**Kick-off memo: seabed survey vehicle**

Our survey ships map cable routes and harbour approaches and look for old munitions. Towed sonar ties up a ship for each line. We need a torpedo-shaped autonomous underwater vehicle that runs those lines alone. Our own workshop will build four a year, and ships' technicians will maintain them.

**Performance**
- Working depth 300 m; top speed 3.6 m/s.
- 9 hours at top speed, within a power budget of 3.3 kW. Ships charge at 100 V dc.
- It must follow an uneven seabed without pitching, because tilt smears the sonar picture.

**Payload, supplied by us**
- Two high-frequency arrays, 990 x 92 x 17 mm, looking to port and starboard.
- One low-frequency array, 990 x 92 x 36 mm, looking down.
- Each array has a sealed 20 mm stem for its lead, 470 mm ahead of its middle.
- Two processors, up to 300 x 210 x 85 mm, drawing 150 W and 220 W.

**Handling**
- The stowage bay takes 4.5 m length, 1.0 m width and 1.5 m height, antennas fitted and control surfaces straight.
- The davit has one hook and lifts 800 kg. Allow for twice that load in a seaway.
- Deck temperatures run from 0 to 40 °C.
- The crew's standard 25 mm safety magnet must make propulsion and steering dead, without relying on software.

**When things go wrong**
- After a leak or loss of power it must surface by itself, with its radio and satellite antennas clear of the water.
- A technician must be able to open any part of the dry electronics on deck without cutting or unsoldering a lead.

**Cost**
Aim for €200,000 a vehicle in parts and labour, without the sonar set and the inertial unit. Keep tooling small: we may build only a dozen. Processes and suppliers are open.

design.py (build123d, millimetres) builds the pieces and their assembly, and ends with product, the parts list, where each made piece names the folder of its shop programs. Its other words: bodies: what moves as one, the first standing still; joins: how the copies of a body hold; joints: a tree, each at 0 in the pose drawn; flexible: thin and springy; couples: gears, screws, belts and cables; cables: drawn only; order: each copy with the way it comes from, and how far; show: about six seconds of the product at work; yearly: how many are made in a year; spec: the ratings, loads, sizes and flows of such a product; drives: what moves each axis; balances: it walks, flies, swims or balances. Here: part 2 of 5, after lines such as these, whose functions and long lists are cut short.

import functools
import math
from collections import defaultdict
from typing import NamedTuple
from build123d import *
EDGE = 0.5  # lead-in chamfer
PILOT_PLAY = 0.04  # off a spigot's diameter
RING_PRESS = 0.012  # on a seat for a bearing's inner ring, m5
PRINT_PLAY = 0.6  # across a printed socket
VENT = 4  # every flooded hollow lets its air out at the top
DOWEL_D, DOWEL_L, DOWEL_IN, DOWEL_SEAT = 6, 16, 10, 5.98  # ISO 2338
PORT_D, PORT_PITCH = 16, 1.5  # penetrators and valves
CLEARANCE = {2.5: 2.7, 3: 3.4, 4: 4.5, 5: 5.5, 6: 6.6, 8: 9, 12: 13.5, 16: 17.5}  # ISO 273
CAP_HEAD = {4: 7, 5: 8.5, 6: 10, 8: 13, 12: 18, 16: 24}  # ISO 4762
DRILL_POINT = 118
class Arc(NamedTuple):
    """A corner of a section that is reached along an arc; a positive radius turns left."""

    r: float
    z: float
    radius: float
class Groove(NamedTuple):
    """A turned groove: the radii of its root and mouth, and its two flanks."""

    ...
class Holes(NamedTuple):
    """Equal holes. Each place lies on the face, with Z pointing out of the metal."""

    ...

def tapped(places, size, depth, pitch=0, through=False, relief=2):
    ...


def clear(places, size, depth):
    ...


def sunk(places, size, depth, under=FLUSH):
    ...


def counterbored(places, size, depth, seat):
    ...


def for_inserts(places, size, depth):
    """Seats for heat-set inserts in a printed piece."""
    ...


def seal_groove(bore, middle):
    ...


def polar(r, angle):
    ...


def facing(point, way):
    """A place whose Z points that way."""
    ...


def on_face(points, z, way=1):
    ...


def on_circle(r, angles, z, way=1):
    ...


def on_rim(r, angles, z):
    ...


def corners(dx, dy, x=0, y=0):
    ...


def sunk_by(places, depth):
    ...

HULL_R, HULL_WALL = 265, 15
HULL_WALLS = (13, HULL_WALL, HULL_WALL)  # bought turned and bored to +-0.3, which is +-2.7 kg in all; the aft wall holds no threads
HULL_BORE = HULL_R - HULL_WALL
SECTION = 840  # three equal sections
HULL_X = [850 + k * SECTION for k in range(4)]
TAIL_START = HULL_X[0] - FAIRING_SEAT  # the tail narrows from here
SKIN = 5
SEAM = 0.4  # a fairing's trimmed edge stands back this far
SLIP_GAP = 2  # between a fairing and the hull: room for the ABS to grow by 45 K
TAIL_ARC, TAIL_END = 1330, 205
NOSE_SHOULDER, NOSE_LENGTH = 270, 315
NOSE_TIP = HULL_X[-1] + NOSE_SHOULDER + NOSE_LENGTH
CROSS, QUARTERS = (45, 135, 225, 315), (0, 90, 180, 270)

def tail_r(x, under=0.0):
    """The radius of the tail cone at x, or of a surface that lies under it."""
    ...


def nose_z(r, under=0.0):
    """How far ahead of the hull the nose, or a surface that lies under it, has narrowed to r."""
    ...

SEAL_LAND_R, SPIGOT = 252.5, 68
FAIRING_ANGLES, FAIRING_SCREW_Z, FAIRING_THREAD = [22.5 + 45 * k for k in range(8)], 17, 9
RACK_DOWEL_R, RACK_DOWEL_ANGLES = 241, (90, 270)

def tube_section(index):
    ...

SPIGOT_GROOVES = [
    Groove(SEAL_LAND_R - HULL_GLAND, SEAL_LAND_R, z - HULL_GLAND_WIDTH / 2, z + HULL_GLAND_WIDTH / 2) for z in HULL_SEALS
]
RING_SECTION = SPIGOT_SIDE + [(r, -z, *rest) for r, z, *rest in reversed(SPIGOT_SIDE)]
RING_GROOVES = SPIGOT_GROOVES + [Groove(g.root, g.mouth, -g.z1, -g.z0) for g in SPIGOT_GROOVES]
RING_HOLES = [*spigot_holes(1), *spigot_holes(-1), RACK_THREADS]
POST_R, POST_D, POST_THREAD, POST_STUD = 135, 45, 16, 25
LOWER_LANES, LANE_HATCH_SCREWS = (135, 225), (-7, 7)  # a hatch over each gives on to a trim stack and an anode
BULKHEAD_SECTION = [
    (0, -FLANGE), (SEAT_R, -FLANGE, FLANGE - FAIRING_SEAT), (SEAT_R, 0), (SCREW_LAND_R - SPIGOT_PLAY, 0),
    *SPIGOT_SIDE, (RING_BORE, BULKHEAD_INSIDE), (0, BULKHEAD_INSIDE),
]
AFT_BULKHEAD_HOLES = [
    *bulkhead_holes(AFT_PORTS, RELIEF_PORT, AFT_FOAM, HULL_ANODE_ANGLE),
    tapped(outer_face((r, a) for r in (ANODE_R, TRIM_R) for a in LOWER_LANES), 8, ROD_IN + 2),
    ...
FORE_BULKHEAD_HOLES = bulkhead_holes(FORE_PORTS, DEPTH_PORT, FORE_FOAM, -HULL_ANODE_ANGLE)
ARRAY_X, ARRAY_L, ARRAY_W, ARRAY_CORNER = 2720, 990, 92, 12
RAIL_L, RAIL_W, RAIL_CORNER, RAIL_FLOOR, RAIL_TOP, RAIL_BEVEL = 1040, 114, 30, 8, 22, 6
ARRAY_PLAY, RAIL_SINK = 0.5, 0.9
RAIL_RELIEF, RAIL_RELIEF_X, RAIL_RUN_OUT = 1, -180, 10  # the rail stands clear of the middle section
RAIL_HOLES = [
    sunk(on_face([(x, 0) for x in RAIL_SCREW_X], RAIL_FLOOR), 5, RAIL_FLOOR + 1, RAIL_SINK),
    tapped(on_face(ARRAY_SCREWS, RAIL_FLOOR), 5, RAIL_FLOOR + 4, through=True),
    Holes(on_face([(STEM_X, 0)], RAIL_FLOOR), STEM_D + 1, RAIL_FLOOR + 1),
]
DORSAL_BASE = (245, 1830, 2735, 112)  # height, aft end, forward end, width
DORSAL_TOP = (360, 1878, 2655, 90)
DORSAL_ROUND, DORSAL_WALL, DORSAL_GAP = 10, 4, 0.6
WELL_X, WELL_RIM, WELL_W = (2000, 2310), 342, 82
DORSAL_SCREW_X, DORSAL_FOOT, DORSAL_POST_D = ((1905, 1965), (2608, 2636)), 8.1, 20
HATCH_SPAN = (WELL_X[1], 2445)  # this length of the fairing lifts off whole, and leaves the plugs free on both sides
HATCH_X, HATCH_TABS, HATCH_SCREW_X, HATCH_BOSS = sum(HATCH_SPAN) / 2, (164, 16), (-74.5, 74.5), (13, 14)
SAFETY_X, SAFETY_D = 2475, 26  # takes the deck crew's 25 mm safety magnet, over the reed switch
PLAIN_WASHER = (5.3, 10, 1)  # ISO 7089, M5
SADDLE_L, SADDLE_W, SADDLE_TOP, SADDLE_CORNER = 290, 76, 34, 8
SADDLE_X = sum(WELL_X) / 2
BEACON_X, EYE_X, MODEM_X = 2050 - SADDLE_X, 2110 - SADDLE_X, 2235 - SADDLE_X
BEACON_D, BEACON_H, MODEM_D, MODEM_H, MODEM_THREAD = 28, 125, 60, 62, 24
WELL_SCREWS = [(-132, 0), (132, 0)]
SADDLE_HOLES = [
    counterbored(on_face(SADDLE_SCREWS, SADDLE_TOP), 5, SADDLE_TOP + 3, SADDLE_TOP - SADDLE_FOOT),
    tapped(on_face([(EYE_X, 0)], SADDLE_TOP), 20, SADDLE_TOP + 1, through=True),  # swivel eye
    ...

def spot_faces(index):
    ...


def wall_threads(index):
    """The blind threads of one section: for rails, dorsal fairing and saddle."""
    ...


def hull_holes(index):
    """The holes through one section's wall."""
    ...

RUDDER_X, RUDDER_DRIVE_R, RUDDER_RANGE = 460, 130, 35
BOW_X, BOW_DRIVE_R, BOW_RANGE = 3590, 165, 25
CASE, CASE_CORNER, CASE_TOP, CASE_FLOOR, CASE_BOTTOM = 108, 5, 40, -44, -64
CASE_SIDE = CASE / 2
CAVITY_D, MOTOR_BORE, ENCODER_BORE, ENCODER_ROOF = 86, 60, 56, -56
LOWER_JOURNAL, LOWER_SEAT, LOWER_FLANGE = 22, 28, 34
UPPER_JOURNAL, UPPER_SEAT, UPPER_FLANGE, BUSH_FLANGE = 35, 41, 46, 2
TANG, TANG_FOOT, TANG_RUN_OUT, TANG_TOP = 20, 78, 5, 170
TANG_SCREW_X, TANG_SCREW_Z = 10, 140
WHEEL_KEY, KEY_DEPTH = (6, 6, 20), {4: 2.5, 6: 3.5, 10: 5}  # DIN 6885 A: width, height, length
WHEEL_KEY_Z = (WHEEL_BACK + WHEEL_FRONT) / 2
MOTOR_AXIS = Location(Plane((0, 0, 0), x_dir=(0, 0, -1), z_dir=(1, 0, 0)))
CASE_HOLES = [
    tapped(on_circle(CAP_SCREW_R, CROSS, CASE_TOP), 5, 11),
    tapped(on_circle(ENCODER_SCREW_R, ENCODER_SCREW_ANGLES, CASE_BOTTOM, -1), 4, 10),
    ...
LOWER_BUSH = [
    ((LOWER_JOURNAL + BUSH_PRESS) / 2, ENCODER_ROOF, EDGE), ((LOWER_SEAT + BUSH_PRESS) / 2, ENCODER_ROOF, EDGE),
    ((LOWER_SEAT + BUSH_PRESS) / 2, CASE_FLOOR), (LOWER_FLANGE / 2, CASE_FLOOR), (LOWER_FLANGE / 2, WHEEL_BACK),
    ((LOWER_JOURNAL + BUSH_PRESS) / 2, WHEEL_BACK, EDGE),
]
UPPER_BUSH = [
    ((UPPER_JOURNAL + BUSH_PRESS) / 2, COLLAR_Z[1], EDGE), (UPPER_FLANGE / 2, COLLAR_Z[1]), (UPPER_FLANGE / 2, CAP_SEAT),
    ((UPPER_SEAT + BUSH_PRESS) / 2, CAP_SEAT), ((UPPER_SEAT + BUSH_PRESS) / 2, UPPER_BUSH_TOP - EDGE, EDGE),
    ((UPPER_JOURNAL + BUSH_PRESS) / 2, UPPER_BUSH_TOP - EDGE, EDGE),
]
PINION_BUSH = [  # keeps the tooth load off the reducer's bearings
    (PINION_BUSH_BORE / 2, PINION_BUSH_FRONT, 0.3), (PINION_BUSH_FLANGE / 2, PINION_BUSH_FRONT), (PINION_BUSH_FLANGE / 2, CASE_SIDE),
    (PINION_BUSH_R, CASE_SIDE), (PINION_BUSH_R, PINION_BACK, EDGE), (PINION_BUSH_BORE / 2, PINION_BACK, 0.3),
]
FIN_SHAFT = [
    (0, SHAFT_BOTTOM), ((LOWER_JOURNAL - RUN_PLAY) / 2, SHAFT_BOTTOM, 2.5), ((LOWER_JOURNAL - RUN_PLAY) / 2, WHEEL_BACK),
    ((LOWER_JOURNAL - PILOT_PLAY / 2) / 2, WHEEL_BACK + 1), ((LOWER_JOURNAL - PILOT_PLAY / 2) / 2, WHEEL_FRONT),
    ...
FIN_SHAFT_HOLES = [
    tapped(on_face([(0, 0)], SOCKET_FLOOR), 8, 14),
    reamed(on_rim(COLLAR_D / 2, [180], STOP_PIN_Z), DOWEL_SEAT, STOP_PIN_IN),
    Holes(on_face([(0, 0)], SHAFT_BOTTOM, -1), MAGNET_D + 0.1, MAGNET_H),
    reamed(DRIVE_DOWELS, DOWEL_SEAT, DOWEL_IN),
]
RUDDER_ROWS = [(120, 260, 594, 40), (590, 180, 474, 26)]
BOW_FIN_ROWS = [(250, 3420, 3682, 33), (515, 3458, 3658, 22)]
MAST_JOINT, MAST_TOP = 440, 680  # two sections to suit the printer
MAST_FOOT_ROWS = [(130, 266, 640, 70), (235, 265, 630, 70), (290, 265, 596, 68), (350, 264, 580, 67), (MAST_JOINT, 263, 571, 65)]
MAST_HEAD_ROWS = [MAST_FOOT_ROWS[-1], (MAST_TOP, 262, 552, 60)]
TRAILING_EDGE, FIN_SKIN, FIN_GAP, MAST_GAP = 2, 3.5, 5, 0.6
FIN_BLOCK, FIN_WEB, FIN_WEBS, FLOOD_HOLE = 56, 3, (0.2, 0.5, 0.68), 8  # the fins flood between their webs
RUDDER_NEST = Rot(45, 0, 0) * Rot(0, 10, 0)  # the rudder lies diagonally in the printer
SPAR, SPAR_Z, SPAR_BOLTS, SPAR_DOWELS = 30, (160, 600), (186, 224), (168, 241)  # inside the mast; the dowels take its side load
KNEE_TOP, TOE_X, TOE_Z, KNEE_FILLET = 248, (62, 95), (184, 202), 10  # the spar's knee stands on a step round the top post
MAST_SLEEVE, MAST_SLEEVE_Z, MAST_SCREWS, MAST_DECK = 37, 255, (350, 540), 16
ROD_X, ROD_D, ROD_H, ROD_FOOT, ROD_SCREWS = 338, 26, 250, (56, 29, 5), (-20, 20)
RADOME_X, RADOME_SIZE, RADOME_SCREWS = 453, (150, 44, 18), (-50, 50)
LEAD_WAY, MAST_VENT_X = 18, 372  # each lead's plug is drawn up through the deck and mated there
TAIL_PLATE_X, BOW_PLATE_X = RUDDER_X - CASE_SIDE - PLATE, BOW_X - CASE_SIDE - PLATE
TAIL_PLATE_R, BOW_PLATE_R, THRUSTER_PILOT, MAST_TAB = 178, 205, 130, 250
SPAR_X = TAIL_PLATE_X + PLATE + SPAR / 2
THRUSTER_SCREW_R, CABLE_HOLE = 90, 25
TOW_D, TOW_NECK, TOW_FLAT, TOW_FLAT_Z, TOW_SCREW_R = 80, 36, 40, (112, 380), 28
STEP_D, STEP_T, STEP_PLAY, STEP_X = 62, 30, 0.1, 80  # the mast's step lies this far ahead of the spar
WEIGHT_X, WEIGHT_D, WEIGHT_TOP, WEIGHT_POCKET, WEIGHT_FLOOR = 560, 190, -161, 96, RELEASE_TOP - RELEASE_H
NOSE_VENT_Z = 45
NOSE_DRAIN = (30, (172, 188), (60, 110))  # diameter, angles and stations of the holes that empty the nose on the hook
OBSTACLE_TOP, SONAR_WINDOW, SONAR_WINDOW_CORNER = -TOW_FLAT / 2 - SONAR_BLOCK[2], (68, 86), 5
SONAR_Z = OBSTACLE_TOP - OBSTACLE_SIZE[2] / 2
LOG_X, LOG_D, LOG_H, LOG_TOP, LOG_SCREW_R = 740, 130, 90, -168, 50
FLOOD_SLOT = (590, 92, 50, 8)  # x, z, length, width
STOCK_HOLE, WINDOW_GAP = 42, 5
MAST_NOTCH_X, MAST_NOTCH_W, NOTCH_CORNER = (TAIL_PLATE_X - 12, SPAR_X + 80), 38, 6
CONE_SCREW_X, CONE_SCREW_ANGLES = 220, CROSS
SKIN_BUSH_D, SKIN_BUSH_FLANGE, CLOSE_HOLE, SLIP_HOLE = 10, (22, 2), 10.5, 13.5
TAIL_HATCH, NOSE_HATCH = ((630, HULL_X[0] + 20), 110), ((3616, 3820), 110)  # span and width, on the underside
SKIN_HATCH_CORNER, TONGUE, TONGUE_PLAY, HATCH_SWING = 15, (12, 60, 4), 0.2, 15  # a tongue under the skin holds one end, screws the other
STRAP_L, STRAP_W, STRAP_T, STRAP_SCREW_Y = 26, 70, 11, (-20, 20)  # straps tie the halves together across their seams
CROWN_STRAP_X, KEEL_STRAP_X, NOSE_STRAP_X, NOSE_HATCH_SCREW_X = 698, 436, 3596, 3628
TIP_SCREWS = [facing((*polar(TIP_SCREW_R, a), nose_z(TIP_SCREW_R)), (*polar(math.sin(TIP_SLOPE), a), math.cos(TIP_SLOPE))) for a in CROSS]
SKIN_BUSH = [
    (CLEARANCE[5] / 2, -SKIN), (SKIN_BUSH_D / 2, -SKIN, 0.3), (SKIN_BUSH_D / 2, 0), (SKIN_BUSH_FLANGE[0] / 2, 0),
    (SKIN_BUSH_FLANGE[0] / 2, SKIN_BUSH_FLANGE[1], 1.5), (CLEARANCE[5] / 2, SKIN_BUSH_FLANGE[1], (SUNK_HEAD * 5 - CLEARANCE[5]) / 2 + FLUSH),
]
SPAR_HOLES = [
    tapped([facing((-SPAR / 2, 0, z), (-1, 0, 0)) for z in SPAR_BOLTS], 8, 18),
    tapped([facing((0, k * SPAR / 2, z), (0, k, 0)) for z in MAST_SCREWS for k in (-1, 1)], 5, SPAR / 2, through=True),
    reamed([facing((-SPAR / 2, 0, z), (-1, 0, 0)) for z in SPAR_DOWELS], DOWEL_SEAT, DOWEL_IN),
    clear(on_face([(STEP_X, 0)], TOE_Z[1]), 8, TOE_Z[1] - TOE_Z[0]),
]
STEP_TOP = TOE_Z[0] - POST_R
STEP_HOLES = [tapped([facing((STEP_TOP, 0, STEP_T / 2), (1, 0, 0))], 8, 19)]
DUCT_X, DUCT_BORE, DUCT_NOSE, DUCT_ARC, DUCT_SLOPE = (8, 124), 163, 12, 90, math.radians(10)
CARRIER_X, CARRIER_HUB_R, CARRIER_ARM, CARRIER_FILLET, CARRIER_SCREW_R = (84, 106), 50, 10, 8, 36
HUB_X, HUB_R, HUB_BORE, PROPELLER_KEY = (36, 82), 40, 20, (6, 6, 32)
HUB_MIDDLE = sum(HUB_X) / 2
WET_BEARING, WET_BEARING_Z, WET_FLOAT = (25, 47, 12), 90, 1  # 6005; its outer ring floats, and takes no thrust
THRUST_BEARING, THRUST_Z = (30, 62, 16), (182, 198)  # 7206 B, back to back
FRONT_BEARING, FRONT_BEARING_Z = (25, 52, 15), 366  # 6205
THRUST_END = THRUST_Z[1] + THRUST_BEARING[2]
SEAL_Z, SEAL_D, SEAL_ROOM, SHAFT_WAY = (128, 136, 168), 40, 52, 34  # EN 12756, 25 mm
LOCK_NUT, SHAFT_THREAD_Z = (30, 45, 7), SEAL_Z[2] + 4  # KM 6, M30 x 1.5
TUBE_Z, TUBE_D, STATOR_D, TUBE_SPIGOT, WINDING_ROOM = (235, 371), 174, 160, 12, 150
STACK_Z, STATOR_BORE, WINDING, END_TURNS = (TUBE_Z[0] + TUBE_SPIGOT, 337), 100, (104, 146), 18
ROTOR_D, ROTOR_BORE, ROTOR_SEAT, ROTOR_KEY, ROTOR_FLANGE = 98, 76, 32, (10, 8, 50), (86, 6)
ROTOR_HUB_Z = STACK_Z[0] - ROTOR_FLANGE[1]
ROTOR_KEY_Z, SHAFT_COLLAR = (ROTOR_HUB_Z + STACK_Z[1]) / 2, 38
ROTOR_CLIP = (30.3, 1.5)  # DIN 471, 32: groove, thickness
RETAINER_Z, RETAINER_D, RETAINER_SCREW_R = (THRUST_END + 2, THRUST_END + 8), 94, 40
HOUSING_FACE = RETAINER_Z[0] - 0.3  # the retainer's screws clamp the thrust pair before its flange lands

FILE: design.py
FRONT_CAP_R, TIE_SCREW_R, TIE_SEAT, THRUSTER_PORT_R, GLAND_THREAD = 103, 94, 9, 42, 24
TUBE_PLAY = 0.1  # H8/f7
TUBE_SPIGOT_R = (STATOR_D - TUBE_PLAY) / 2
TUBE_SEALS = (TUBE_Z[0] + TUBE_SPIGOT / 2, TUBE_Z[1] - TUBE_SPIGOT / 2)
CONE_START, WET_SEAT = CARRIER_X[1], (WET_BEARING_Z - WET_FLOAT, WET_BEARING_Z + WET_BEARING[2] + WET_FLOAT)
STERN_CONE = [
    (SHAFT_WAY / 2, WET_SEAT[1]), ((WET_BEARING[1] - PILOT_PLAY) / 2, WET_SEAT[1], EDGE),
    ((WET_BEARING[1] - PILOT_PLAY) / 2, CONE_START), (tail_r(CONE_START), CONE_START), Arc(tail_r(TAIL_END), TAIL_END, TAIL_ARC),
    (tail_r(TAIL_END, SKIN), TAIL_END), Arc(tail_r(TUBE_Z[0], SKIN), TUBE_Z[0], TAIL_ARC - SKIN), (TUBE_SPIGOT_R, TUBE_Z[0]),
    (TUBE_SPIGOT_R, STACK_Z[0], 1), (WINDING_ROOM / 2, STACK_Z[0], EDGE), (WINDING_ROOM / 2, HOUSING_FACE),
    (THRUST_BEARING[1] / 2, HOUSING_FACE, EDGE), (THRUST_BEARING[1] / 2, THRUST_Z[0]), (SEAL_ROOM / 2, THRUST_Z[0], EDGE),
    (SEAL_ROOM / 2, SEAL_Z[1]), (SEAL_D / 2, SEAL_Z[1], 1), (SEAL_D / 2, SEAL_Z[0]), (SHAFT_WAY / 2, SEAL_Z[0]),
]
STERN_CONE_GROOVES = [seal_groove(STATOR_D, TUBE_SEALS[0]), Groove(105.5, tail_r(TAIL_END), TAIL_END, TAIL_END + 5)]
CONE_SLOPE = math.asin((TAIL_START - CONE_SCREW_X) / TAIL_ARC)
CONE_SCREWS = [
    facing((*polar(tail_r(CONE_SCREW_X), a), CONE_SCREW_X), (*polar(math.cos(CONE_SLOPE), a), -math.sin(CONE_SLOPE)))
    for a in CONE_SCREW_ANGLES
]
TIE_ANGLES = [a + 20 for a in CROSS]
OIL_PORT_X, OIL_PORT_R, OIL_POCKET = 165, 58, 38  # oil is sampled and topped up from outside, under the cone
OIL_PORT = tapped(on_rim(OIL_PORT_R, [180], OIL_PORT_X), PORT_D, OIL_PORT_R - SEAL_ROOM / 2 + 2, PORT_PITCH, through=True)
STERN_CONE_HOLES = [
    tapped(on_circle(CARRIER_SCREW_R, QUARTERS, CONE_START, -1), 6, 15),
    tapped(on_circle(TIE_SCREW_R, TIE_ANGLES, TUBE_Z[0]), 8, 15),
    tapped(on_circle(RETAINER_SCREW_R, CROSS, HOUSING_FACE), 5, 12),
    tapped(sunk_by(CONE_SCREWS, SKIN), 5, FAIRING_THREAD),
]
MOTOR_TUBE = [(STATOR_D / 2, TUBE_Z[0], 1), (TUBE_D / 2, TUBE_Z[0], EDGE), (TUBE_D / 2, TUBE_Z[1], EDGE), (STATOR_D / 2, TUBE_Z[1], 1)]
FRONT_CAP_TOP, FRONT_BEARING_END = TAIL_PLATE_X + 3, FRONT_BEARING_Z + FRONT_BEARING[2]
FRONT_SEAT_END = FRONT_BEARING_END + 0.5  # the outer ring floats; the thrust pair locates the shaft
FRONT_CAP = [
    (0, FRONT_BEARING_END + 2), (FRONT_BEARING[1] / 2 - 4, FRONT_BEARING_END + 2), (FRONT_BEARING[1] / 2 - 4, FRONT_SEAT_END),
    (FRONT_BEARING[1] / 2, FRONT_SEAT_END), (FRONT_BEARING[1] / 2, FRONT_BEARING_Z, EDGE), (WINDING_ROOM / 2, FRONT_BEARING_Z),
    (WINDING_ROOM / 2, TUBE_Z[1] - TUBE_SPIGOT, EDGE), (TUBE_SPIGOT_R, TUBE_Z[1] - TUBE_SPIGOT, 1), (TUBE_SPIGOT_R, TUBE_Z[1]),
    (FRONT_CAP_R, TUBE_Z[1], EDGE), (FRONT_CAP_R, TAIL_PLATE_X, EDGE), ((THRUSTER_PILOT - 2 * PILOT_PLAY) / 2, TAIL_PLATE_X),
    ((THRUSTER_PILOT - 2 * PILOT_PLAY) / 2, FRONT_CAP_TOP, EDGE), (0, FRONT_CAP_TOP),
]
FRONT_CAP_GROOVES = [seal_groove(STATOR_D, TUBE_SEALS[1])]
FRONT_CAP_HOLES = [
    counterbored(on_circle(TIE_SCREW_R, TIE_ANGLES, TAIL_PLATE_X), 8, TAIL_PLATE_X - TUBE_Z[1], TIE_SEAT),
    tapped(on_circle(THRUSTER_SCREW_R, QUARTERS, TAIL_PLATE_X), 8, TAIL_PLATE_X - TUBE_Z[1], through=True),
    tapped(on_circle(THRUSTER_PORT_R, (0, 90), FRONT_CAP_TOP), PORT_D, FRONT_CAP_TOP - FRONT_BEARING_Z, PORT_PITCH, through=True),
    tapped(on_circle(THRUSTER_PORT_R, [180], FRONT_CAP_TOP), GLAND_THREAD, FRONT_CAP_TOP - FRONT_BEARING_Z, PORT_PITCH, through=True),
]
RETAINER = [
    (SEAL_ROOM / 2, THRUST_END, EDGE), (THRUST_BEARING[1] / 2 - 0.1, THRUST_END, EDGE), (THRUST_BEARING[1] / 2 - 0.1, RETAINER_Z[0]),
    (RETAINER_D / 2, RETAINER_Z[0], EDGE), (RETAINER_D / 2, RETAINER_Z[1], EDGE), (SEAL_ROOM / 2, RETAINER_Z[1], EDGE),
]
RETAINER_HOLES = [clear(on_circle(RETAINER_SCREW_R, CROSS, RETAINER_Z[1]), 5, RETAINER_Z[1] - RETAINER_Z[0])]
SHAFT_Z = (HUB_X[0] + 1, FRONT_BEARING_END - 1)
PROPELLER_SHAFT = [
    (0, SHAFT_Z[0]), ((HUB_BORE - PILOT_PLAY / 2) / 2, SHAFT_Z[0], 1), ((HUB_BORE - PILOT_PLAY / 2) / 2, HUB_X[1]),
    ((WET_BEARING[0] + RING_PRESS) / 2, HUB_X[1], EDGE), ((WET_BEARING[0] + RING_PRESS) / 2, SHAFT_THREAD_Z),
    (LOCK_NUT[0] / 2, SHAFT_THREAD_Z, 1.2), (LOCK_NUT[0] / 2, THRUST_Z[0] + 1), ((THRUST_BEARING[0] + RING_PRESS) / 2, THRUST_Z[0] + 2),
    ((THRUST_BEARING[0] + RING_PRESS) / 2, THRUST_END), (SHAFT_COLLAR / 2, THRUST_END, EDGE), (SHAFT_COLLAR / 2, ROTOR_HUB_Z, EDGE),
    ((ROTOR_SEAT - PILOT_PLAY / 2) / 2, ROTOR_HUB_Z), ((ROTOR_SEAT - PILOT_PLAY / 2) / 2, FRONT_BEARING_Z, EDGE),
    ((FRONT_BEARING[0] + RING_PRESS) / 2, FRONT_BEARING_Z), ((FRONT_BEARING[0] + RING_PRESS) / 2, SHAFT_Z[1], 1), (0, SHAFT_Z[1]),
]
PROPELLER_SHAFT_GROOVES = [
    Groove(LOCK_NUT[0] / 2 - 1.2, LOCK_NUT[0] / 2 + 0.1, THRUST_Z[0], THRUST_Z[0] + 3.5),
    Groove(ROTOR_CLIP[0] / 2, ROTOR_SEAT / 2, STACK_Z[1], STACK_Z[1] + ROTOR_CLIP[1] + 0.1),
]
PROPELLER_SHAFT_HOLES = [tapped(on_face([(0, 0)], SHAFT_Z[0], -1), 8, 21)]
SHAFT_KEYS = [(PROPELLER_KEY, HUB_BORE, HUB_MIDDLE), (ROTOR_KEY, ROTOR_SEAT, ROTOR_KEY_Z)]
HUB_KEYWAY = {4: 1.8, 6: 2.8, 10: 3.3}  # DIN 6885, beyond the bore
ROTOR_HUB = [
    (ROTOR_SEAT / 2, ROTOR_HUB_Z, EDGE), (ROTOR_FLANGE[0] / 2, ROTOR_HUB_Z, EDGE), (ROTOR_FLANGE[0] / 2, STACK_Z[0], EDGE),
    ((ROTOR_BORE - PILOT_PLAY) / 2, STACK_Z[0]), ((ROTOR_BORE - PILOT_PLAY) / 2, STACK_Z[1], EDGE), (ROTOR_SEAT / 2, STACK_Z[1], 0.3),
]

# ---------------------------------------------------------------- racks

RACK_PLAY, FRAME_T, FRAME_R, FRAME_WINDOW_R, FRAME_CORNER = 1, 6, HULL_BORE - 2.5, 222, 12
SHOE_D, SHOE_L, SHOE_ANGLES = 25, 30, (148, 212)  # the hull slides on over these, and no metal touches its bore
SHOE_R, AFT_SHOE_D = FRAME_R + 1 - SHOE_D / 2, SHOE_D + 2 * (HULL_WALL - HULL_WALLS[0])
RACK = SECTION - 2 * SPIGOT - RACK_PLAY
RACK_INSIDE = RACK - 2 * FRAME_T
BAR, BAR_Y, BATTERY_BOTTOM = 25, 100, -167
FRAME_WINDOWS, BILGE_WINDOW = ((BATTERY_BOTTOM + 7, 8), (55, 205)), (-218, -172, 140)
BAR_Z = BATTERY_BOTTOM - BAR / 2
BATTERY_SIZE, BATTERY_SCREW_X, BATTERY_SOCKET = (335, 320, 190), 125, (108, 145)
BATTERY_X = (RACK_INSIDE / 2 - 173, RACK_INSIDE / 2 + 173)
BATTERY_BAYS = (BATTERY_X[1:], BATTERY_X, BATTERY_X)  # the aftmost bay stays empty, which balances the drop weight in the tail
# Each rack's fore frame carries one hybrid connector, just inside its section's mouth. No lead passes a joint but through it.
PANEL_Z, PANEL_BODY, PANEL_FLANGE, PANEL_NOSE, PANEL_CORNER = 175, (40, 212), (48, 244, 4), (34, 186, 12), 4
PANEL_BACK, PANEL_PLUG, PANEL_PITCH, PANEL_WAYS, HAND_WINDOW = 26, 20, (18, 24), (2, 8), (55, 142)
PANEL_SCREWS, JACK_SCREWS, JACK_SCREW_L = corners(14, 115), [(0, -100), (0, 100)], 30
TRAY_T, TRAY_BEND, TRAY_W, TRAY_TOP, TRAY_FLANGE, TRAY_RELIEF = 3, 4, 340, 52, 40, 12
TRAY_SCREW_Y, TRAY_SCREW_Z = (-130, 130), 32
UNIT_X, UNIT_SCREWS, UNIT_SOCKETS, SOCKET_H = (115, 335), (80, 60), (60, 50), 8
BOARD_SIZE, BOARD_SCREWS, STANDOFF = (100, 120), (45, 55), 10
SWITCH_BOARD_AT, SECTION_BOARD_AT = (505, -100), (620, -100)
CONTACTOR_AT, SMALL_SCREWS = ((500, 105), (610, 105)), (-20, 20)
FUSE_AT = {"Converter fuse": (485, 10), "Main fuse": (555, 10), "Standby fuse": (625, 10)}
BLOWER_AT, BLOWER_SIZE, BLOWER_SCREWS = (555, 85), (120, 120, 32), corners(52.5, 52.5)
PROBE_Z, PROBE_SIZE, PROBE_SCREW_Z, REED_AT = (3 - HULL_BORE, -222), (16, 8), -231, (222, 0)  # a probe stands in the bilge at each end of each section
TRAY_HOLES = [
    (6, [p for x in UNIT_X for p in corners(*UNIT_SCREWS, x)]),
    (3, [p for at in (SWITCH_BOARD_AT, SECTION_BOARD_AT) for p in corners(*BOARD_SCREWS, *at)]),
    (5, [(x + dx, y) for x, y in (*CONTACTOR_AT, *FUSE_AT.values()) for dx in SMALL_SCREWS]),
    (4, [(BLOWER_AT[0] + x, BLOWER_AT[1] + y) for x, y in BLOWER_SCREWS]),
]
CLINCH_NUT = (11, 4, 8.7, 0.9)  # M6: body and shank, each across and high
TRAY_NUTS = Holes(
    [facing((x, y, TRAY_SCREW_Z - TRAY_TOP), (way, 0, 0)) for x, way in ((0, -1), (RACK_INSIDE, 1)) for y in TRAY_SCREW_Y],
    CLINCH_NUT[2], TRAY_T,
)
FRAME_HOLES = [  # a frame's inner face is at z = 0
    Holes(on_circle(RACK_DOWEL_R, RACK_DOWEL_ANGLES, FRAME_T), DOWEL_D + 0.3, FRAME_T, sink=DOWEL_D + 3.3),
    tapped(on_face([REED_AT], FRAME_T), 10, FRAME_T, 1, through=True),
    tapped(on_face([(PROBE_SCREW_Z, 0)], 0, -1), 4, FRAME_T, through=True),
    clear(on_circle(RACK_DOWEL_R, CROSS, 0, -1), 6, FRAME_T),
    sunk(on_circle(SHOE_R, SHOE_ANGLES, FRAME_T), 6, FRAME_T),
]
PLUG_FRAME_HOLES = [*FRAME_HOLES, tapped(on_face([(PANEL_Z + x, y) for x, y in PANEL_SCREWS], FRAME_T), 4, FRAME_T, through=True)]
RACK_SHOE, AFT_SHOE = ([(0, 0), (d / 2, 0, 1.5), (d / 2, SHOE_L, 3), (0, SHOE_L)] for d in (SHOE_D, AFT_SHOE_D))
SHOE_HOLES = [tapped(on_face([(0, 0)], 0, -1), 6, 17)]
FRAME_SCREW_HOLES = [(8, [(BAR_Z, -BAR_Y), (BAR_Z, BAR_Y)]), (6, [(TRAY_SCREW_Z, y) for y in TRAY_SCREW_Y])]
BAR_HOLES = [
    tapped([facing((0, 0, 0), (-1, 0, 0)), facing((RACK_INSIDE, 0, 0), (1, 0, 0))], 8, 21),
    clear(on_face([(x + k * BATTERY_SCREW_X, 0) for x in BATTERY_X for k in (-1, 1)], BAR / 2), 8, BAR),
]
# Where the plugs stand on the boards
SECTION_PLUGS = {
    "supply": (-27, 49), "back": (-7, 52), "onward": (12, 52), "leak 1": (26.5, 52), "leak 2": (35.5, 52), "bus": (-41, 0), "link": (41, 2),
    **{f"load {k + 1}": (-28 + 19 * k, -51) for k in range(4)}, "load 5": (41, 32), "load 6": (-41, 30), "load 7": (-8, 34),
}
SWITCH_PLUGS = {"coil 1": (-22, 51), "coil 2": (22, 51), "link": (41, 2), "reed": (-28, -51), "release": (29, -51), "supply": (-41, 0)}
PLUG_H = 7
ENCODER_PLUG, ENCODER_MOUTH = (11.5, 0), 14

# ================================================================ features


def chamfered(section):
    """A section's corners as (r, z, radius of the arc that reaches it), with its chamfers cut."""
    out = []
    for before, corner, after in zip(section[-1:] + section[:-1], section, section[1:] + section[:1]):
        if isinstance(corner, Arc):
            out.append(tuple(corner))
        elif len(corner) == 2:
            out.append((*corner, 0))
        else:
            for other in (before, after):
                share = corner[2] / math.dist(corner[:2], other[:2])
                out.append((corner[0] + (other[0] - corner[0]) * share, corner[1] + (other[1] - corner[1]) * share, 0))
    return out


def section_sketch(section, grooves=()):
    points = chamfered(section)
    with BuildSketch(Plane.XZ) as sketch:
        with BuildLine():
            for start, end in zip(points[-1:] + points[:-1], points):
                if end[2]:
                    RadiusArc(start[:2], end[:2], -end[2])
                else:
                    Line(start[:2], end[:2])
        make_face()
        for groove in grooves:
            with Locations(((groove.root + groove.mouth) / 2, (groove.z0 + groove.z1) / 2)):
                Rectangle(abs(groove.mouth - groove.root), groove.z1 - groove.z0, mode=Mode.SUBTRACT)
    return sketch.sketch


def turn(section, grooves=(), mode=Mode.ADD):
    """Revolves a section about Z in the part being built."""
    revolve(section_sketch(section, grooves), Axis.Z, mode=mode)


def drill(patterns):
    """Cuts patterns of holes in the part being built. Threads are plain, at their major diameter."""
    for holes in patterns:
        r = holes.d / 2
        if holes.sink:
            mouth = [(holes.sink / 2 + 2, 2), (r, r - holes.sink / 2)]
        elif holes.seat:
            mouth = [(holes.seat[0] / 2, 1), (holes.seat[0] / 2, -holes.seat[1]), (r, -holes.seat[1])]
        elif holes.tap:
            mouth = [(holes.tap / 2, 2), (holes.tap / 2, -holes.thread), *[(r, -holes.thread)] * holes.blind]
        else:
            mouth = [(r, 0.4)]
        point = (holes.blind and not holes.flat) * r / math.tan(math.radians(DRILL_POINT / 2))
        bottom = [(r, -holes.depth)] * (holes.blind or not holes.tap) + [(0, -holes.depth - point)]
        with BuildPart() as cutter:
            turn([(0, mouth[0][1]), *mouth, *bottom])
        add([place * cutter.part.solid() for place in holes.places], mode=Mode.SUBTRACT)


def round_bar(d, z0, z1, at=(0, 0), mode=Mode.ADD):
    with Locations((*at, (z0 + z1) / 2)):
        Cylinder(d / 2, abs(z1 - z0), mode=mode)


def block(x, y, z, mode=Mode.ADD):
    with Locations((sum(x) / 2, sum(y) / 2, sum(z) / 2)):
        Box(abs(x[1] - x[0]), abs(y[1] - y[0]), abs(z[1] - z[0]), mode=mode)


def hexagon(across, z0, z1):
    with BuildSketch(Plane.XY.offset(z0)) as sketch:
        RegularPolygon(across / 2, 6, major_radius=False)
    extrude(sketch.sketch, z1 - z0)


def key_place(key, shaft_d, z):
    """The floor of a shaft's keyway, which faces +X; the key lies along the shaft."""
    return Plane((shaft_d / 2 - KEY_DEPTH[key[0]], 0, z), x_dir=(0, 0, 1), z_dir=(1, 0, 0))


def shaft_keyway(key, shaft_d, z):
    with BuildSketch(key_place(key, shaft_d, z)) as sketch:
        SlotOverall(key[2], key[0])
    extrude(sketch.sketch, key[1], mode=Mode.SUBTRACT)


def hub_keyway(key, bore, z):
    block((0, bore / 2 + HUB_KEYWAY[key[0]]), (-key[0] / 2, key[0] / 2), (z[0] - 1, z[1] + 1), Mode.SUBTRACT)


def hull_cylinder(centre_z, r=HULL_R):
    """Cuts the hull's round out of the underside of the part being built."""
    with Locations((0, 0, centre_z)):
        Cylinder(r, 3 * NOSE_TIP, rotation=(0, 90, 0), mode=Mode.SUBTRACT)


def turned_piece(section, grooves=(), holes=()):
    with BuildPart() as piece:
        turn(section, grooves)
        drill(holes)
    return piece.part


# ================================================================ outer bodies


def tail_body(under=0.0, start=TAIL_END, end=HULL_X[0], arc=360):
    """The solid tail cone about X, or a surface that lies under it."""
    with BuildPart() as body:
        with BuildSketch(Plane.XZ):
            with BuildLine():
                RadiusArc((start, -tail_r(start, under)), (TAIL_START, under - HULL_R), under - TAIL_ARC)
                Polyline((TAIL_START, under - HULL_R), (end, under - HULL_R), (end, 0), (start, 0), (start, -tail_r(start, under)))
            make_face()
        revolve(axis=Axis.X, revolution_arc=arc)
    return body.part


def nose_body(under=0.0, start=0.0, arc=360):
    """The solid nose about Z, from the hull's end."""
    with BuildPart() as body:
        with BuildSketch(Plane.XZ):
            with BuildLine():
                EllipticalCenterArc((0, NOSE_SHOULDER), HULL_R - under, NOSE_LENGTH - under, start_angle=0, arc_size=90)
                Polyline((0, nose_z(0, under)), (0, start), (HULL_R - under, start), (HULL_R - under, NOSE_SHOULDER))
            make_face()
        revolve(axis=Axis.Z, revolution_arc=arc)
    return body.part


def nose_along(under=0.0):
    """The solid nose where it stands on the hull's axis."""
    return NOSE_PLACE * Rot(0, 0, 180) * nose_body(under)


def foil_half(share, thickness):
    """Half the thickness of a symmetrical NACA four-digit section, at a share of its chord."""
    shape = 0.2969 * math.sqrt(share) - 0.126 * share - 0.3516 * share**2 + 0.2843 * share**3 - 0.1036 * share**4
    return 5 * (thickness - 0.3 * TRAILING_EDGE) * shape + TRAILING_EDGE / 2 * share


def foil_sketch(row, wall=0.0):
    """One row's section, or the room inside a wall."""
    z, trailing, leading, thickness = row
    trailing, leading, thickness = trailing + 12 * wall, leading - 1.5 * wall, thickness - 2 * wall
    shares = [(1 - math.cos(math.pi * k / 10)) / 2 for k in range(11)]
    side = [(leading - (leading - trailing) * s, foil_half(s, thickness)) for s in shares]
    points = [(x, -y) for x, y in side[:0:-1]] + side
    with BuildSketch(Plane.XY.offset(z)) as sketch:
        with BuildLine():
            Spline(*points)
            Line(points[-1], points[0])
        make_face()
    return sketch.sketch


def row_at(rows, z):
    """The row at a height, between its neighbours."""
    low, high = next((a, b) for a, b in zip(rows, rows[1:]) if z <= b[0] or b is rows[-1])
    return tuple(u + (v - u) * (z - low[0]) / (high[0] - low[0]) for u, v in zip(low, high))


def foil_y(rows, x, z):
    _, trailing, leading, thickness = row_at(rows, z)
    return foil_half((leading - x) / (leading - trailing), thickness)


def foil_body(rows, wall=0.0):
    with BuildPart() as body:
        loft([foil_sketch(row, wall) for row in rows])
    return body.part


def dorsal_body(wall=0.0):
    with BuildPart() as body:
        for (z, aft, fore, width), drop in ((DORSAL_BASE, 0), (DORSAL_TOP, wall)):
            with BuildSketch(Plane.XY.offset(z - drop)):
                with Locations(((aft + fore) / 2, 0)):
                    SlotOverall(fore - aft - 2.4 * wall, width - 2 * wall)
        loft(ruled=True)
        fillet(body.faces().sort_by(Axis.Z)[-1].edges(), DORSAL_ROUND - wall)
    return body.part


# ================================================================ pressure hull


def hull_tube(index):
    return turned_piece(tube_section(index), holes=[spot_faces(index), *hull_holes(index), *wall_threads(index)])


def make_aft_hull():
    return hull_tube(0)


def make_middle_hull():
    return hull_tube(1)


def make_forward_hull():
    return hull_tube(2)


def make_joint_ring():
    return turned_piece(RING_SECTION, RING_GROOVES, RING_HOLES)


def make_aft_bulkhead():
    return turned_piece(BULKHEAD_SECTION, SPIGOT_GROOVES, AFT_BULKHEAD_HOLES)


def make_fore_bulkhead():
    return turned_piece(BULKHEAD_SECTION, SPIGOT_GROOVES, FORE_BULKHEAD_HOLES)


def make_array_rail():
    relief, aft = HULL_R + RAIL_RELIEF, -RAIL_L / 2 - 1
    clearance = turned_piece([
        (0, aft), (relief, aft), (relief, RAIL_RELIEF_X), Arc(relief - RAIL_RUN_OUT, RAIL_RELIEF_X + RAIL_RUN_OUT, RAIL_RUN_OUT),
        (0, RAIL_RELIEF_X + RAIL_RUN_OUT),
    ])
    with BuildPart() as rail:
        with BuildSketch(Plane.XY.offset(-RAIL_FLOOR)):
            RectangleRounded(RAIL_L, RAIL_W, RAIL_CORNER)
        extrude(amount=RAIL_FLOOR + RAIL_TOP)
        chamfer(rail.faces().sort_by(Axis.Z)[-1].edges(), RAIL_BEVEL)
        with BuildSketch(Plane.XY.offset(RAIL_FLOOR)):
            RectangleRounded(ARRAY_L + 2 * ARRAY_PLAY, ARRAY_W + 2 * ARRAY_PLAY, ARRAY_CORNER)
        extrude(amount=RAIL_TOP, mode=Mode.SUBTRACT)
        hull_cylinder(-HULL_R)
        add(Pos(0, 0, -HULL_R) * Rot(0, 90, 0) * clearance, mode=Mode.SUBTRACT)
        drill(RAIL_HOLES)
    return rail.part


def make_lifting_saddle():
    with BuildPart() as saddle:
        with BuildSketch(Plane.XY.offset(-5)):
            RectangleRounded(SADDLE_L, SADDLE_W, SADDLE_CORNER)
        extrude(amount=SADDLE_TOP + 5)
        hull_cylinder(-HULL_R)
        drill(SADDLE_HOLES)
    return saddle.part


# ================================================================ fairings

ABOUT_X = Location(Plane((0, 0, 0), x_dir=(0, 0, 1), z_dir=(1, 0, 0)))  # lays a piece's Z along the hull, its X upward
TAIL_FLANGE_SCREWS = on_rim(HULL_R, FAIRING_ANGLES, HULL_X[0] - FAIRING_SCREW_Z)
NOSE_SCREWS = on_rim(HULL_R, FAIRING_ANGLES, FAIRING_SCREW_Z)
NOSE_PLACE = Pos(HULL_X[-1], 0, 0) * ABOUT_X
FAIRING_SINK = 0.4


def on_skin(x, across):
    """Places on top of the tail, or of the nose's straight part, at distances round the skin from the seam."""
    slope = math.degrees(math.asin(max(TAIL_START - x, 0) / TAIL_ARC))
    return [Rot(math.degrees(y / tail_r(x)), 0, 0) * Pos(x, 0, tail_r(x)) * Rot(0, -slope, 0) for y in across]


TAIL_STRAPS = [("Crown strap", CROWN_STRAP_X, 0), ("Keel strap", KEEL_STRAP_X, 180)]
NOSE_STRAPS = [("Nose strap", NOSE_STRAP_X, 0), ("Nose strap", NOSE_STRAP_X, 180)]
TAIL_HATCH_SCREWS = [ABOUT_X * p for p in on_rim(HULL_R, LANE_HATCH_SCREWS, HULL_X[0] - FAIRING_SCREW_Z)]
NOSE_HATCH_SCREWS = on_skin(NOSE_HATCH_SCREW_X, [0])


def strap_screws(straps, side):
    places = [Rot(angle, 0, 0) * p for _, x, angle in straps for p in on_skin(x, STRAP_SCREW_Y)]
    return [p for p in places if side * p.position.Y > 0]


def patch_sketch(span, width, corner, grow=0.0):
    with BuildSketch() as sketch:
        with Locations((sum(span) / 2, 0)):
            RectangleRounded(abs(span[1] - span[0]) + 2 * grow, width + 2 * grow, corner + grow)
    return sketch.sketch


def hatch_opening(hatch, angle):
    return Rot(angle, 0, 0) * patch_sketch(*hatch, SKIN_HATCH_CORNER, SEAM)

def tail_fairing_holes(side):
    """side: -1 starboard, 1 port."""

    def half(places):
        return [ABOUT_X * p for p in places if side * (ABOUT_X * p).position.Y > 0]

    return [
        Holes(half(TAIL_FLANGE_SCREWS), SLIP_HOLE, SKIN + 2),
        Holes(half(CONE_SCREWS), CLOSE_HOLE, SKIN + 2),
        Holes(strap_screws(TAIL_STRAPS, side), CLOSE_HOLE, SKIN + 2),
        Holes(half(on_rim(tail_r(RUDDER_X) + 10, CROSS, RUDDER_X)), STOCK_HOLE, 30),
        Holes([facing((LOG_X, 0, -HULL_R - 2), (0, 0, -1))], LOG_D + 2 * WINDOW_GAP, 35),
        Holes([facing((WEIGHT_X, 0, -HULL_R), (0, 0, -1))], WEIGHT_D + 2 * WINDOW_GAP, 70),
    ]


def mast_notch_sketch():
    return patch_sketch(MAST_NOTCH_X, MAST_NOTCH_W, NOTCH_CORNER)


def tail_fairing(side):
    with BuildPart() as fairing:
        add(Rot(90 * (1 - side), 0, 0) * tail_body(0, TAIL_END + SEAM, HULL_X[0] - SLIP_GAP, 180))
        block((0, HULL_X[0]), (-SEAM, SEAM), (-2 * HULL_R, 2 * HULL_R), Mode.SUBTRACT)
        add(tail_body(SKIN, TAIL_END - 1, HULL_X[0] + 1), mode=Mode.SUBTRACT)
        drill(tail_fairing_holes(side))
        extrude(mast_notch_sketch(), HULL_R, mode=Mode.SUBTRACT)
        extrude(hatch_opening(TAIL_HATCH, LOWER_LANES[side > 0]), 2 * HULL_R, mode=Mode.SUBTRACT)
        with BuildSketch(Plane.XZ):
            with Locations(FLOOD_SLOT[:2]):
                SlotOverall(*FLOOD_SLOT[2:])
        extrude(amount=HULL_R, both=True, mode=Mode.SUBTRACT)
    return fairing.part


def make_starboard_tail_fairing():
    return tail_fairing(-1)


def make_port_tail_fairing():
    return tail_fairing(1)


def nose_holes(side):
    """side: -1 starboard, 1 port. The last lies on the seam, round the tow rod"""

    def half(places):
        return [p for p in places if side * p.position.Y < 0]

    return [
        Holes(half(NOSE_SCREWS), SLIP_HOLE, SKIN + 2),
        Holes(half(TIP_SCREWS), CLOSE_HOLE, SKIN + 2),
        Holes([NOSE_PLACE.inverse() * p for p in strap_screws(NOSE_STRAPS, side)], CLOSE_HOLE, SKIN + 2),
        Holes(half(on_rim(HULL_R, CROSS, BOW_X - HULL_X[-1])), STOCK_HOLE, 20),
        Holes(half(on_rim(HULL_R, (-3, 3), NOSE_VENT_Z)), 2 * VENT, 10),
        Holes(half([p for z in NOSE_DRAIN[2] for p in on_rim(HULL_R, NOSE_DRAIN[1], z)]), NOSE_DRAIN[0], 10),
        Holes(on_face([(0, 0)], nose_z(0) + 1), TOW_NECK + 1, 10),
    ]


def sonar_window():
    with BuildSketch(Plane.XY.offset(NOSE_SHOULDER)) as sketch:
        with Locations((SONAR_Z, 0)):
            RectangleRounded(*SONAR_WINDOW, SONAR_WINDOW_CORNER)
    return sketch.sketch


def nose_opening():
    return NOSE_PLACE.inverse() * hatch_opening(NOSE_HATCH, 180)


def nose_fairing(side):
    """Two halves, each shallow enough to form"""
    with BuildPart() as fairing:
        add(Rot(0, 0, 90 * (1 + side)) * nose_body(0, SLIP_GAP, 180))
        block((-2 * HULL_R, 2 * HULL_R), (-SEAM, SEAM), (0, NOSE_TIP), Mode.SUBTRACT)
        add(Rot(0, 0, 90 * side) * nose_body(SKIN, -1), mode=Mode.SUBTRACT)
        drill(nose_holes(side))
        for opening in (sonar_window(), nose_opening()):
            extrude(opening, 2 * HULL_R, mode=Mode.SUBTRACT)
    return fairing.part


def make_starboard_nose_fairing():
    return nose_fairing(-1)


def make_port_nose_fairing():
    return nose_fairing(1)


def make_fairing_bush():
    return turned_piece(SKIN_BUSH)


def skin_patch(body, outer, inner, outline):
    """What lies over an outline, between two depths under the top of the tail or the nose."""
    with BuildPart() as patch:
        extrude(outline, 2 * HULL_R)
        add(body(outer), mode=Mode.INTERSECT)
        add(body(inner), mode=Mode.SUBTRACT)
    return patch.part


def skin_hatch(body, hatch, end, screws):
    """A flush cover, with a tongue at one end of its span: 0 aft, 1 forward."""
    (reach, width, thickness), edge, out = TONGUE, hatch[0][end], 2 * end - 1
    root = edge - out * 1.5 * reach
    with BuildPart() as cover:
        add(skin_patch(body, 0, SKIN, patch_sketch(*hatch, SKIN_HATCH_CORNER)))
        add(skin_patch(body, SKIN / 2, SKIN + thickness / 2, patch_sketch((root + out, edge - out), width - 2, 2)))
        add(skin_patch(body, SKIN + TONGUE_PLAY, SKIN + thickness, patch_sketch((root, edge + out * reach), width, 3)))
        drill([sunk(screws, 5, SKIN + 1, FAIRING_SINK)])
    return cover.part


def make_tail_hatch():
    return skin_hatch(lambda under: tail_body(under, end=HULL_X[0] - SLIP_GAP + under), TAIL_HATCH, 0, TAIL_HATCH_SCREWS)


def make_nose_hatch():
    return skin_hatch(nose_along, NOSE_HATCH, 1, NOSE_HATCH_SCREWS)


def seam_strap(body, screws):
    stations = [p.position.X for p in screws]
    outline = patch_sketch((min(stations) - STRAP_L / 2, max(stations) + STRAP_L / 2), STRAP_W, NOTCH_CORNER)
    with BuildPart() as strap:
        add(skin_patch(body, SKIN, SKIN + STRAP_T, outline))
        drill([for_inserts(sunk_by(screws, SKIN), 5, STRAP_T + 1)])
    return strap.part


def make_crown_strap():
    return seam_strap(tail_body, on_skin(CROWN_STRAP_X, STRAP_SCREW_Y))


def make_keel_strap():
    return seam_strap(tail_body, on_skin(KEEL_STRAP_X, STRAP_SCREW_Y))


def make_nose_strap():
    return seam_strap(nose_along, on_skin(NOSE_STRAP_X, STRAP_SCREW_Y) + NOSE_HATCH_SCREWS)


def slot_bar(size, z0, z1, x=0, mode=Mode.ADD):
    with BuildSketch(Plane.XY.offset(z0)) as sketch:
        with Locations((x, 0)):
            SlotOverall(*size[:2])
    extrude(sketch.sketch, z1 - z0, mode=mode)


HATCH_SEAT = DORSAL_TOP[0] - DORSAL_WALL
HATCH_SCREWS = [(HATCH_X + x, 0) for x in HATCH_SCREW_X]
HATCH_INSERTS = [for_inserts(on_face([at], HATCH_SEAT), 4, HATCH_BOSS[1]) for at in HATCH_SCREWS]
HATCH_HOLES = [sunk(on_face(HATCH_SCREWS, DORSAL_TOP[0]), 4, DORSAL_WALL)]


def dorsal_length(span, vent, screws=(), solid=()):
    """A hollow length of the dorsal fairing, with posts for its screws; solid lists further posts as (diameter, x)."""
    wide, high = (-HULL_R, HULL_R), (0, 2 * HULL_R)
    with BuildPart() as room:
        add(dorsal_body(DORSAL_WALL))
        block((span[0] + DORSAL_WALL, span[1] - DORSAL_WALL), wide, high, Mode.INTERSECT)
        for d, x in (*((DORSAL_POST_D, x) for x in screws), *solid):
            round_bar(d, *high, (x, 0), Mode.SUBTRACT)
    with BuildPart() as length:
        add(dorsal_body())
        block(span, wide, high, Mode.INTERSECT)
        hull_cylinder(0)
        add(room.part, mode=Mode.SUBTRACT)
        floods = [facing((x, DORSAL_POST_D + 4, HULL_R + 12), (1, 0, 0)) for x in (span[0] + DORSAL_WALL + 1, span[1] + 1)]
        drill([Holes(on_face([(vent, 0)], DORSAL_TOP[0]), VENT, DORSAL_WALL + 1), Holes(floods, FLOOD_HOLE, DORSAL_WALL + 2)])
        depth = DORSAL_TOP[0] - HULL_R
        seat = (PLAIN_WASHER[1] + 1.5, depth - DORSAL_FOOT)
        drill([Holes(on_face([(x, 0)], DORSAL_TOP[0]), CLEARANCE[5], depth + 1, seat=seat) for x in screws])
    return length.part


def make_service_hatch():
    with BuildPart() as hatch:
        add(dorsal_length((HATCH_SPAN[0] + DORSAL_GAP, HATCH_SPAN[1] - DORSAL_GAP), HATCH_X))
        slot_bar(HATCH_TABS, HATCH_SEAT, DORSAL_TOP[0], HATCH_X)
        drill(HATCH_HOLES)
    return hatch.part


def make_dorsal_tail():
    return dorsal_length((HULL_X[1], WELL_X[0] - DORSAL_GAP), sum(DORSAL_SCREW_X[0]) / 2, DORSAL_SCREW_X[0])


def make_dorsal_nose():
    posts = (SAFETY_D + 2 * DORSAL_WALL, SAFETY_X), (HATCH_TABS[1] + 2 * DORSAL_WALL, HATCH_SCREWS[1][0])
    with BuildPart() as end:
        add(dorsal_length((HATCH_SPAN[1], HULL_X[3]), HULL_X[2], DORSAL_SCREW_X[1], posts))
        round_bar(SAFETY_D, 0, 2 * HULL_R, (SAFETY_X, 0), Mode.SUBTRACT)
        slot_bar([v + PRINT_PLAY for v in HATCH_TABS], HATCH_SEAT, 2 * HULL_R, HATCH_X, Mode.SUBTRACT)
        drill(HATCH_INSERTS[1:])
    return end.part


WELL_FLOOR = HULL_R + SADDLE_TOP + DORSAL_WALL


def make_dorsal_well():
    with BuildPart() as well:
        add(dorsal_body())
        block(WELL_X, (-HULL_R, HULL_R), (0, WELL_RIM), Mode.INTERSECT)
        hull_cylinder(0, HULL_R + DORSAL_GAP)
        inside = (WELL_X[0] - 1, WELL_X[1] + 1), (-WELL_W / 2, WELL_W / 2)
        block(*inside, (WELL_FLOOR, 2 * HULL_R), Mode.SUBTRACT)
        block(inside[0], (-WELL_W / 2 - 5, WELL_W / 2 + 5), (0, HULL_R + SADDLE_TOP), Mode.SUBTRACT)
        for x, d in ((BEACON_X, BEACON_D), (EYE_X, LIFTING_EYE.collar), (MODEM_X, MODEM_D)):
            round_bar(d + 3, HULL_R, WELL_RIM, (SADDLE_X + x, 0), Mode.SUBTRACT)
        round_bar(HATCH_BOSS[0], WELL_FLOOR, HATCH_SEAT, HATCH_SCREWS[0])
        drill([HATCH_INSERTS[0], clear(on_face([(SADDLE_X + x, y) for x, y in WELL_SCREWS], WELL_FLOOR), 5, DORSAL_WALL + 1)])
    return well.part


# ================================================================ fins and mast

FIN_SINK = 0.9


def fin_screws(rows, stock_x, drive_r):
    """One screw from each side, in the vehicle's X and the distance from its axis."""
    z = drive_r + TANG_SCREW_Z
    spots = [(stock_x + side * TANG_SCREW_X, side) for side in (-1, 1)]
    return [facing((x, side * foil_y(rows, x, z), z), (0, side, 0)) for x, side in spots]


def fin(rows, stock_x, drive_r, hull):
    """A flooded, webbed fin whose root clears the hull; hull gives that body, grown by a gap."""
    root, tip = rows
    tang_top = drive_r + TANG_TOP
    with BuildPart() as room:
        add(foil_body([row_at(rows, root[0] - 1), row_at(rows, tip[0] - FIN_SKIN)], FIN_SKIN))
        add(hull(FIN_GAP + FIN_SKIN), mode=Mode.SUBTRACT)
        block((stock_x - FIN_BLOCK / 2, stock_x + FIN_BLOCK / 2), (-CASE, CASE), (0, tang_top + 16), Mode.SUBTRACT)
        with BuildSketch(Plane.XZ):
            for share in FIN_WEBS:
                ends = [(row[2] - share * (row[2] - row[1]), row[0]) for row in (row_at(rows, tang_top), row_at(rows, tip[0] - 25))]
                Polygon(*[(x - FIN_WEB / 2, z) for x, z in ends], *[(x + FIN_WEB / 2, z) for x, z in ends[::-1]], align=None)
        extrude(amount=CASE, both=True, mode=Mode.SUBTRACT)
    with BuildPart() as blade:
        add(foil_body(rows))
        add(hull(FIN_GAP), mode=Mode.SUBTRACT)
        add(room.part, mode=Mode.SUBTRACT)
        length, width = (UPPER_JOURNAL + PRINT_PLAY) / 2, (TANG + PRINT_PLAY) / 2
        block((stock_x - length, stock_x + length), (-width, width), (0, tang_top), Mode.SUBTRACT)
        round_bar(CAP_HEAD[8] + 1.5, tang_top - 1, tang_top + 10, (stock_x, 0), Mode.SUBTRACT)
        for x in (stock_x - FIN_BLOCK, stock_x + FIN_BLOCK - 10):
            round_bar(FLOOD_HOLE, 0, tang_top - 20, (x, 0), Mode.SUBTRACT)
        vent = Holes(on_face([((tip[1] + 2 * tip[2]) / 3, 0)], tip[0]), VENT, FIN_SKIN + 1)
        drill([vent, sunk(fin_screws(rows, stock_x, drive_r), 5, TANG - 2, FIN_SINK)])
    return blade.part


def make_rudder():
    blade = fin(RUDDER_ROWS, RUDDER_X, RUDDER_DRIVE_R, lambda gap: tail_body(-gap, DUCT_X[1]))
    with BuildPart() as nested:
        add(RUDDER_NEST * Pos(-RUDDER_X, 0, -RUDDER_DRIVE_R) * blade.solid())
    return nested.part


def make_bow_fin():
    blade = fin(BOW_FIN_ROWS, BOW_X, BOW_DRIVE_R, lambda gap: nose_along(-gap))
    with BuildPart() as centred:
        add(Pos(-BOW_X, 0, -BOW_DRIVE_R) * blade.solid())
    return centred.part


def mast_screws(rows, z):
    return [facing((SPAR_X, side * foil_y(rows, SPAR_X, z), z), (0, side, 0)) for side in (-1, 1)]


def mast_section(rows, room_rows, sleeve_z, screw_z):
    """A hollow length of the mast, with a square sleeve that slides over the spar."""
    half = (SPAR + PRINT_PLAY) / 2
    with BuildPart() as room:
        add(foil_body(room_rows, FIN_SKIN))
        block((SPAR_X - MAST_SLEEVE / 2, SPAR_X + MAST_SLEEVE / 2), (-CASE, CASE), sleeve_z, Mode.SUBTRACT)
    with BuildPart() as section:
        add(foil_body(rows))
        add(room.part, mode=Mode.SUBTRACT)
        block((SPAR_X - half, SPAR_X + half), (-half, half), (sleeve_z[0] - 1, sleeve_z[1] + 1), Mode.SUBTRACT)
        drill([sunk(mast_screws(rows, screw_z), 5, SPAR / 2 + 5, FIN_SINK)])
    return section.part


def make_mast_foot():
    room = [row_at(MAST_FOOT_ROWS, MAST_FOOT_ROWS[0][0] - 1), *MAST_FOOT_ROWS[1:-1], row_at(MAST_FOOT_ROWS, MAST_JOINT + 1)]
    with BuildPart() as foot:
        add(mast_section(MAST_FOOT_ROWS, room, (MAST_SLEEVE_Z, MAST_JOINT + 2), MAST_SCREWS[0]))
        add(tail_body(-MAST_GAP), mode=Mode.SUBTRACT)
    return foot.part


ANTENNA_SCREWS = [(ROD_X + x, 0) for x in ROD_SCREWS] + [(RADOME_X + x, 0) for x in RADOME_SCREWS]
MAST_HEAD_HOLES = [
    for_inserts(on_face(ANTENNA_SCREWS, MAST_TOP), 4, MAST_DECK + 1),
    Holes(on_face([(ROD_X, 0), (RADOME_X, 0)], MAST_TOP), LEAD_WAY, MAST_DECK + 1),
    Holes(on_face([(MAST_VENT_X, 0)], MAST_TOP), VENT, MAST_DECK + 1),
]


def make_mast_head():
    room = [row_at(MAST_HEAD_ROWS, MAST_JOINT - 1), row_at(MAST_HEAD_ROWS, MAST_TOP - MAST_DECK)]
    with BuildPart() as head:
        add(mast_section(MAST_HEAD_ROWS, room, (MAST_JOINT - 2, SPAR_Z[1]), MAST_SCREWS[1]))
        drill(MAST_HEAD_HOLES)
    return head.part


def spar_sketch():
    half, (bottom, top), (sole, instep) = SPAR / 2, SPAR_Z, TOE_Z
    hollows = [(half + sole - bottom, sole), (TOE_X[0], instep), (half, KNEE_TOP)]
    with BuildSketch(Plane.XZ) as sketch:
        Polygon(
            (-half, bottom), (half, bottom), hollows[0], (TOE_X[1], sole), (TOE_X[1], instep), *hollows[1:], (half, top), (-half, top),
            align=None,
        )
        fillet([sketch.vertices().sort_by_distance((*at, 0))[0] for at in hollows], KNEE_FILLET)
    return sketch.sketch


def make_mast_spar():
    with BuildPart() as spar:
        extrude(spar_sketch(), SPAR / 2, both=True)
        drill(SPAR_HOLES)
    return spar.part


def step_sketch():
    with BuildSketch() as sketch:
        Circle(STEP_D / 2)
        Rectangle(STEP_TOP, SPAR, align=(Align.MIN, Align.CENTER))
        fillet(sketch.vertices().filter_by(lambda v: 0 < v.X < STEP_TOP - 1), KNEE_FILLET)
    return sketch.sketch


def post_bore(length):
    bore = (POST_D + STEP_PLAY) / 2
    turn([(0, 0), (bore, 0), (bore, length - 1), (bore + 1, length), (0, length)], mode=Mode.SUBTRACT)


def make_mast_step():
    with BuildPart() as step:
        extrude(step_sketch(), STEP_T)
        post_bore(STEP_T)
        drill(STEP_HOLES)
    return step.part


# ================================================================ fin drive


def make_gear_case():
    with BuildPart() as case:
        with BuildSketch(Plane.XY.offset(CASE_BOTTOM)):
            Rectangle(CASE, CASE)
        extrude(amount=CASE_TOP - CASE_BOTTOM)
        chamfer(case.edges().filter_by(Axis.Z), CASE_CORNER)
        cavity, seat, encoder = CAVITY_D / 2, LOWER_SEAT / 2, ENCODER_BORE / 2
        turn([
            (0, CASE_TOP), (cavity + 1, CASE_TOP), (cavity, CASE_TOP - 1), (cavity, CASE_FLOOR), (seat, CASE_FLOOR, EDGE),
            (seat, ENCODER_ROOF), (encoder, ENCODER_ROOF), (encoder, CASE_BOTTOM + 1), (encoder + 1, CASE_BOTTOM), (0, CASE_BOTTOM),
        ], mode=Mode.SUBTRACT)
        with BuildPart(mode=Mode.PRIVATE) as motor_bore:
            turn([(0, 0), (MOTOR_BORE / 2, 0), (MOTOR_BORE / 2, CASE_SIDE - 1), (MOTOR_BORE / 2 + 1, CASE_SIDE), (0, CASE_SIDE)])
        add(MOTOR_AXIS * motor_bore.part, mode=Mode.SUBTRACT)
        drill(CASE_HOLES)
    return case.part


def make_lower_bush():
    return turned_piece(LOWER_BUSH)


def make_upper_bush():
    return turned_piece(UPPER_BUSH)


def make_pinion_bush():
    return turned_piece(PINION_BUSH)


def make_fin_shaft():
    with BuildPart() as shaft:
        turn(FIN_SHAFT)
        drill(FIN_SHAFT_HOLES)
        shaft_keyway(WHEEL_KEY, LOWER_JOURNAL, WHEEL_KEY_Z)
    return shaft.part
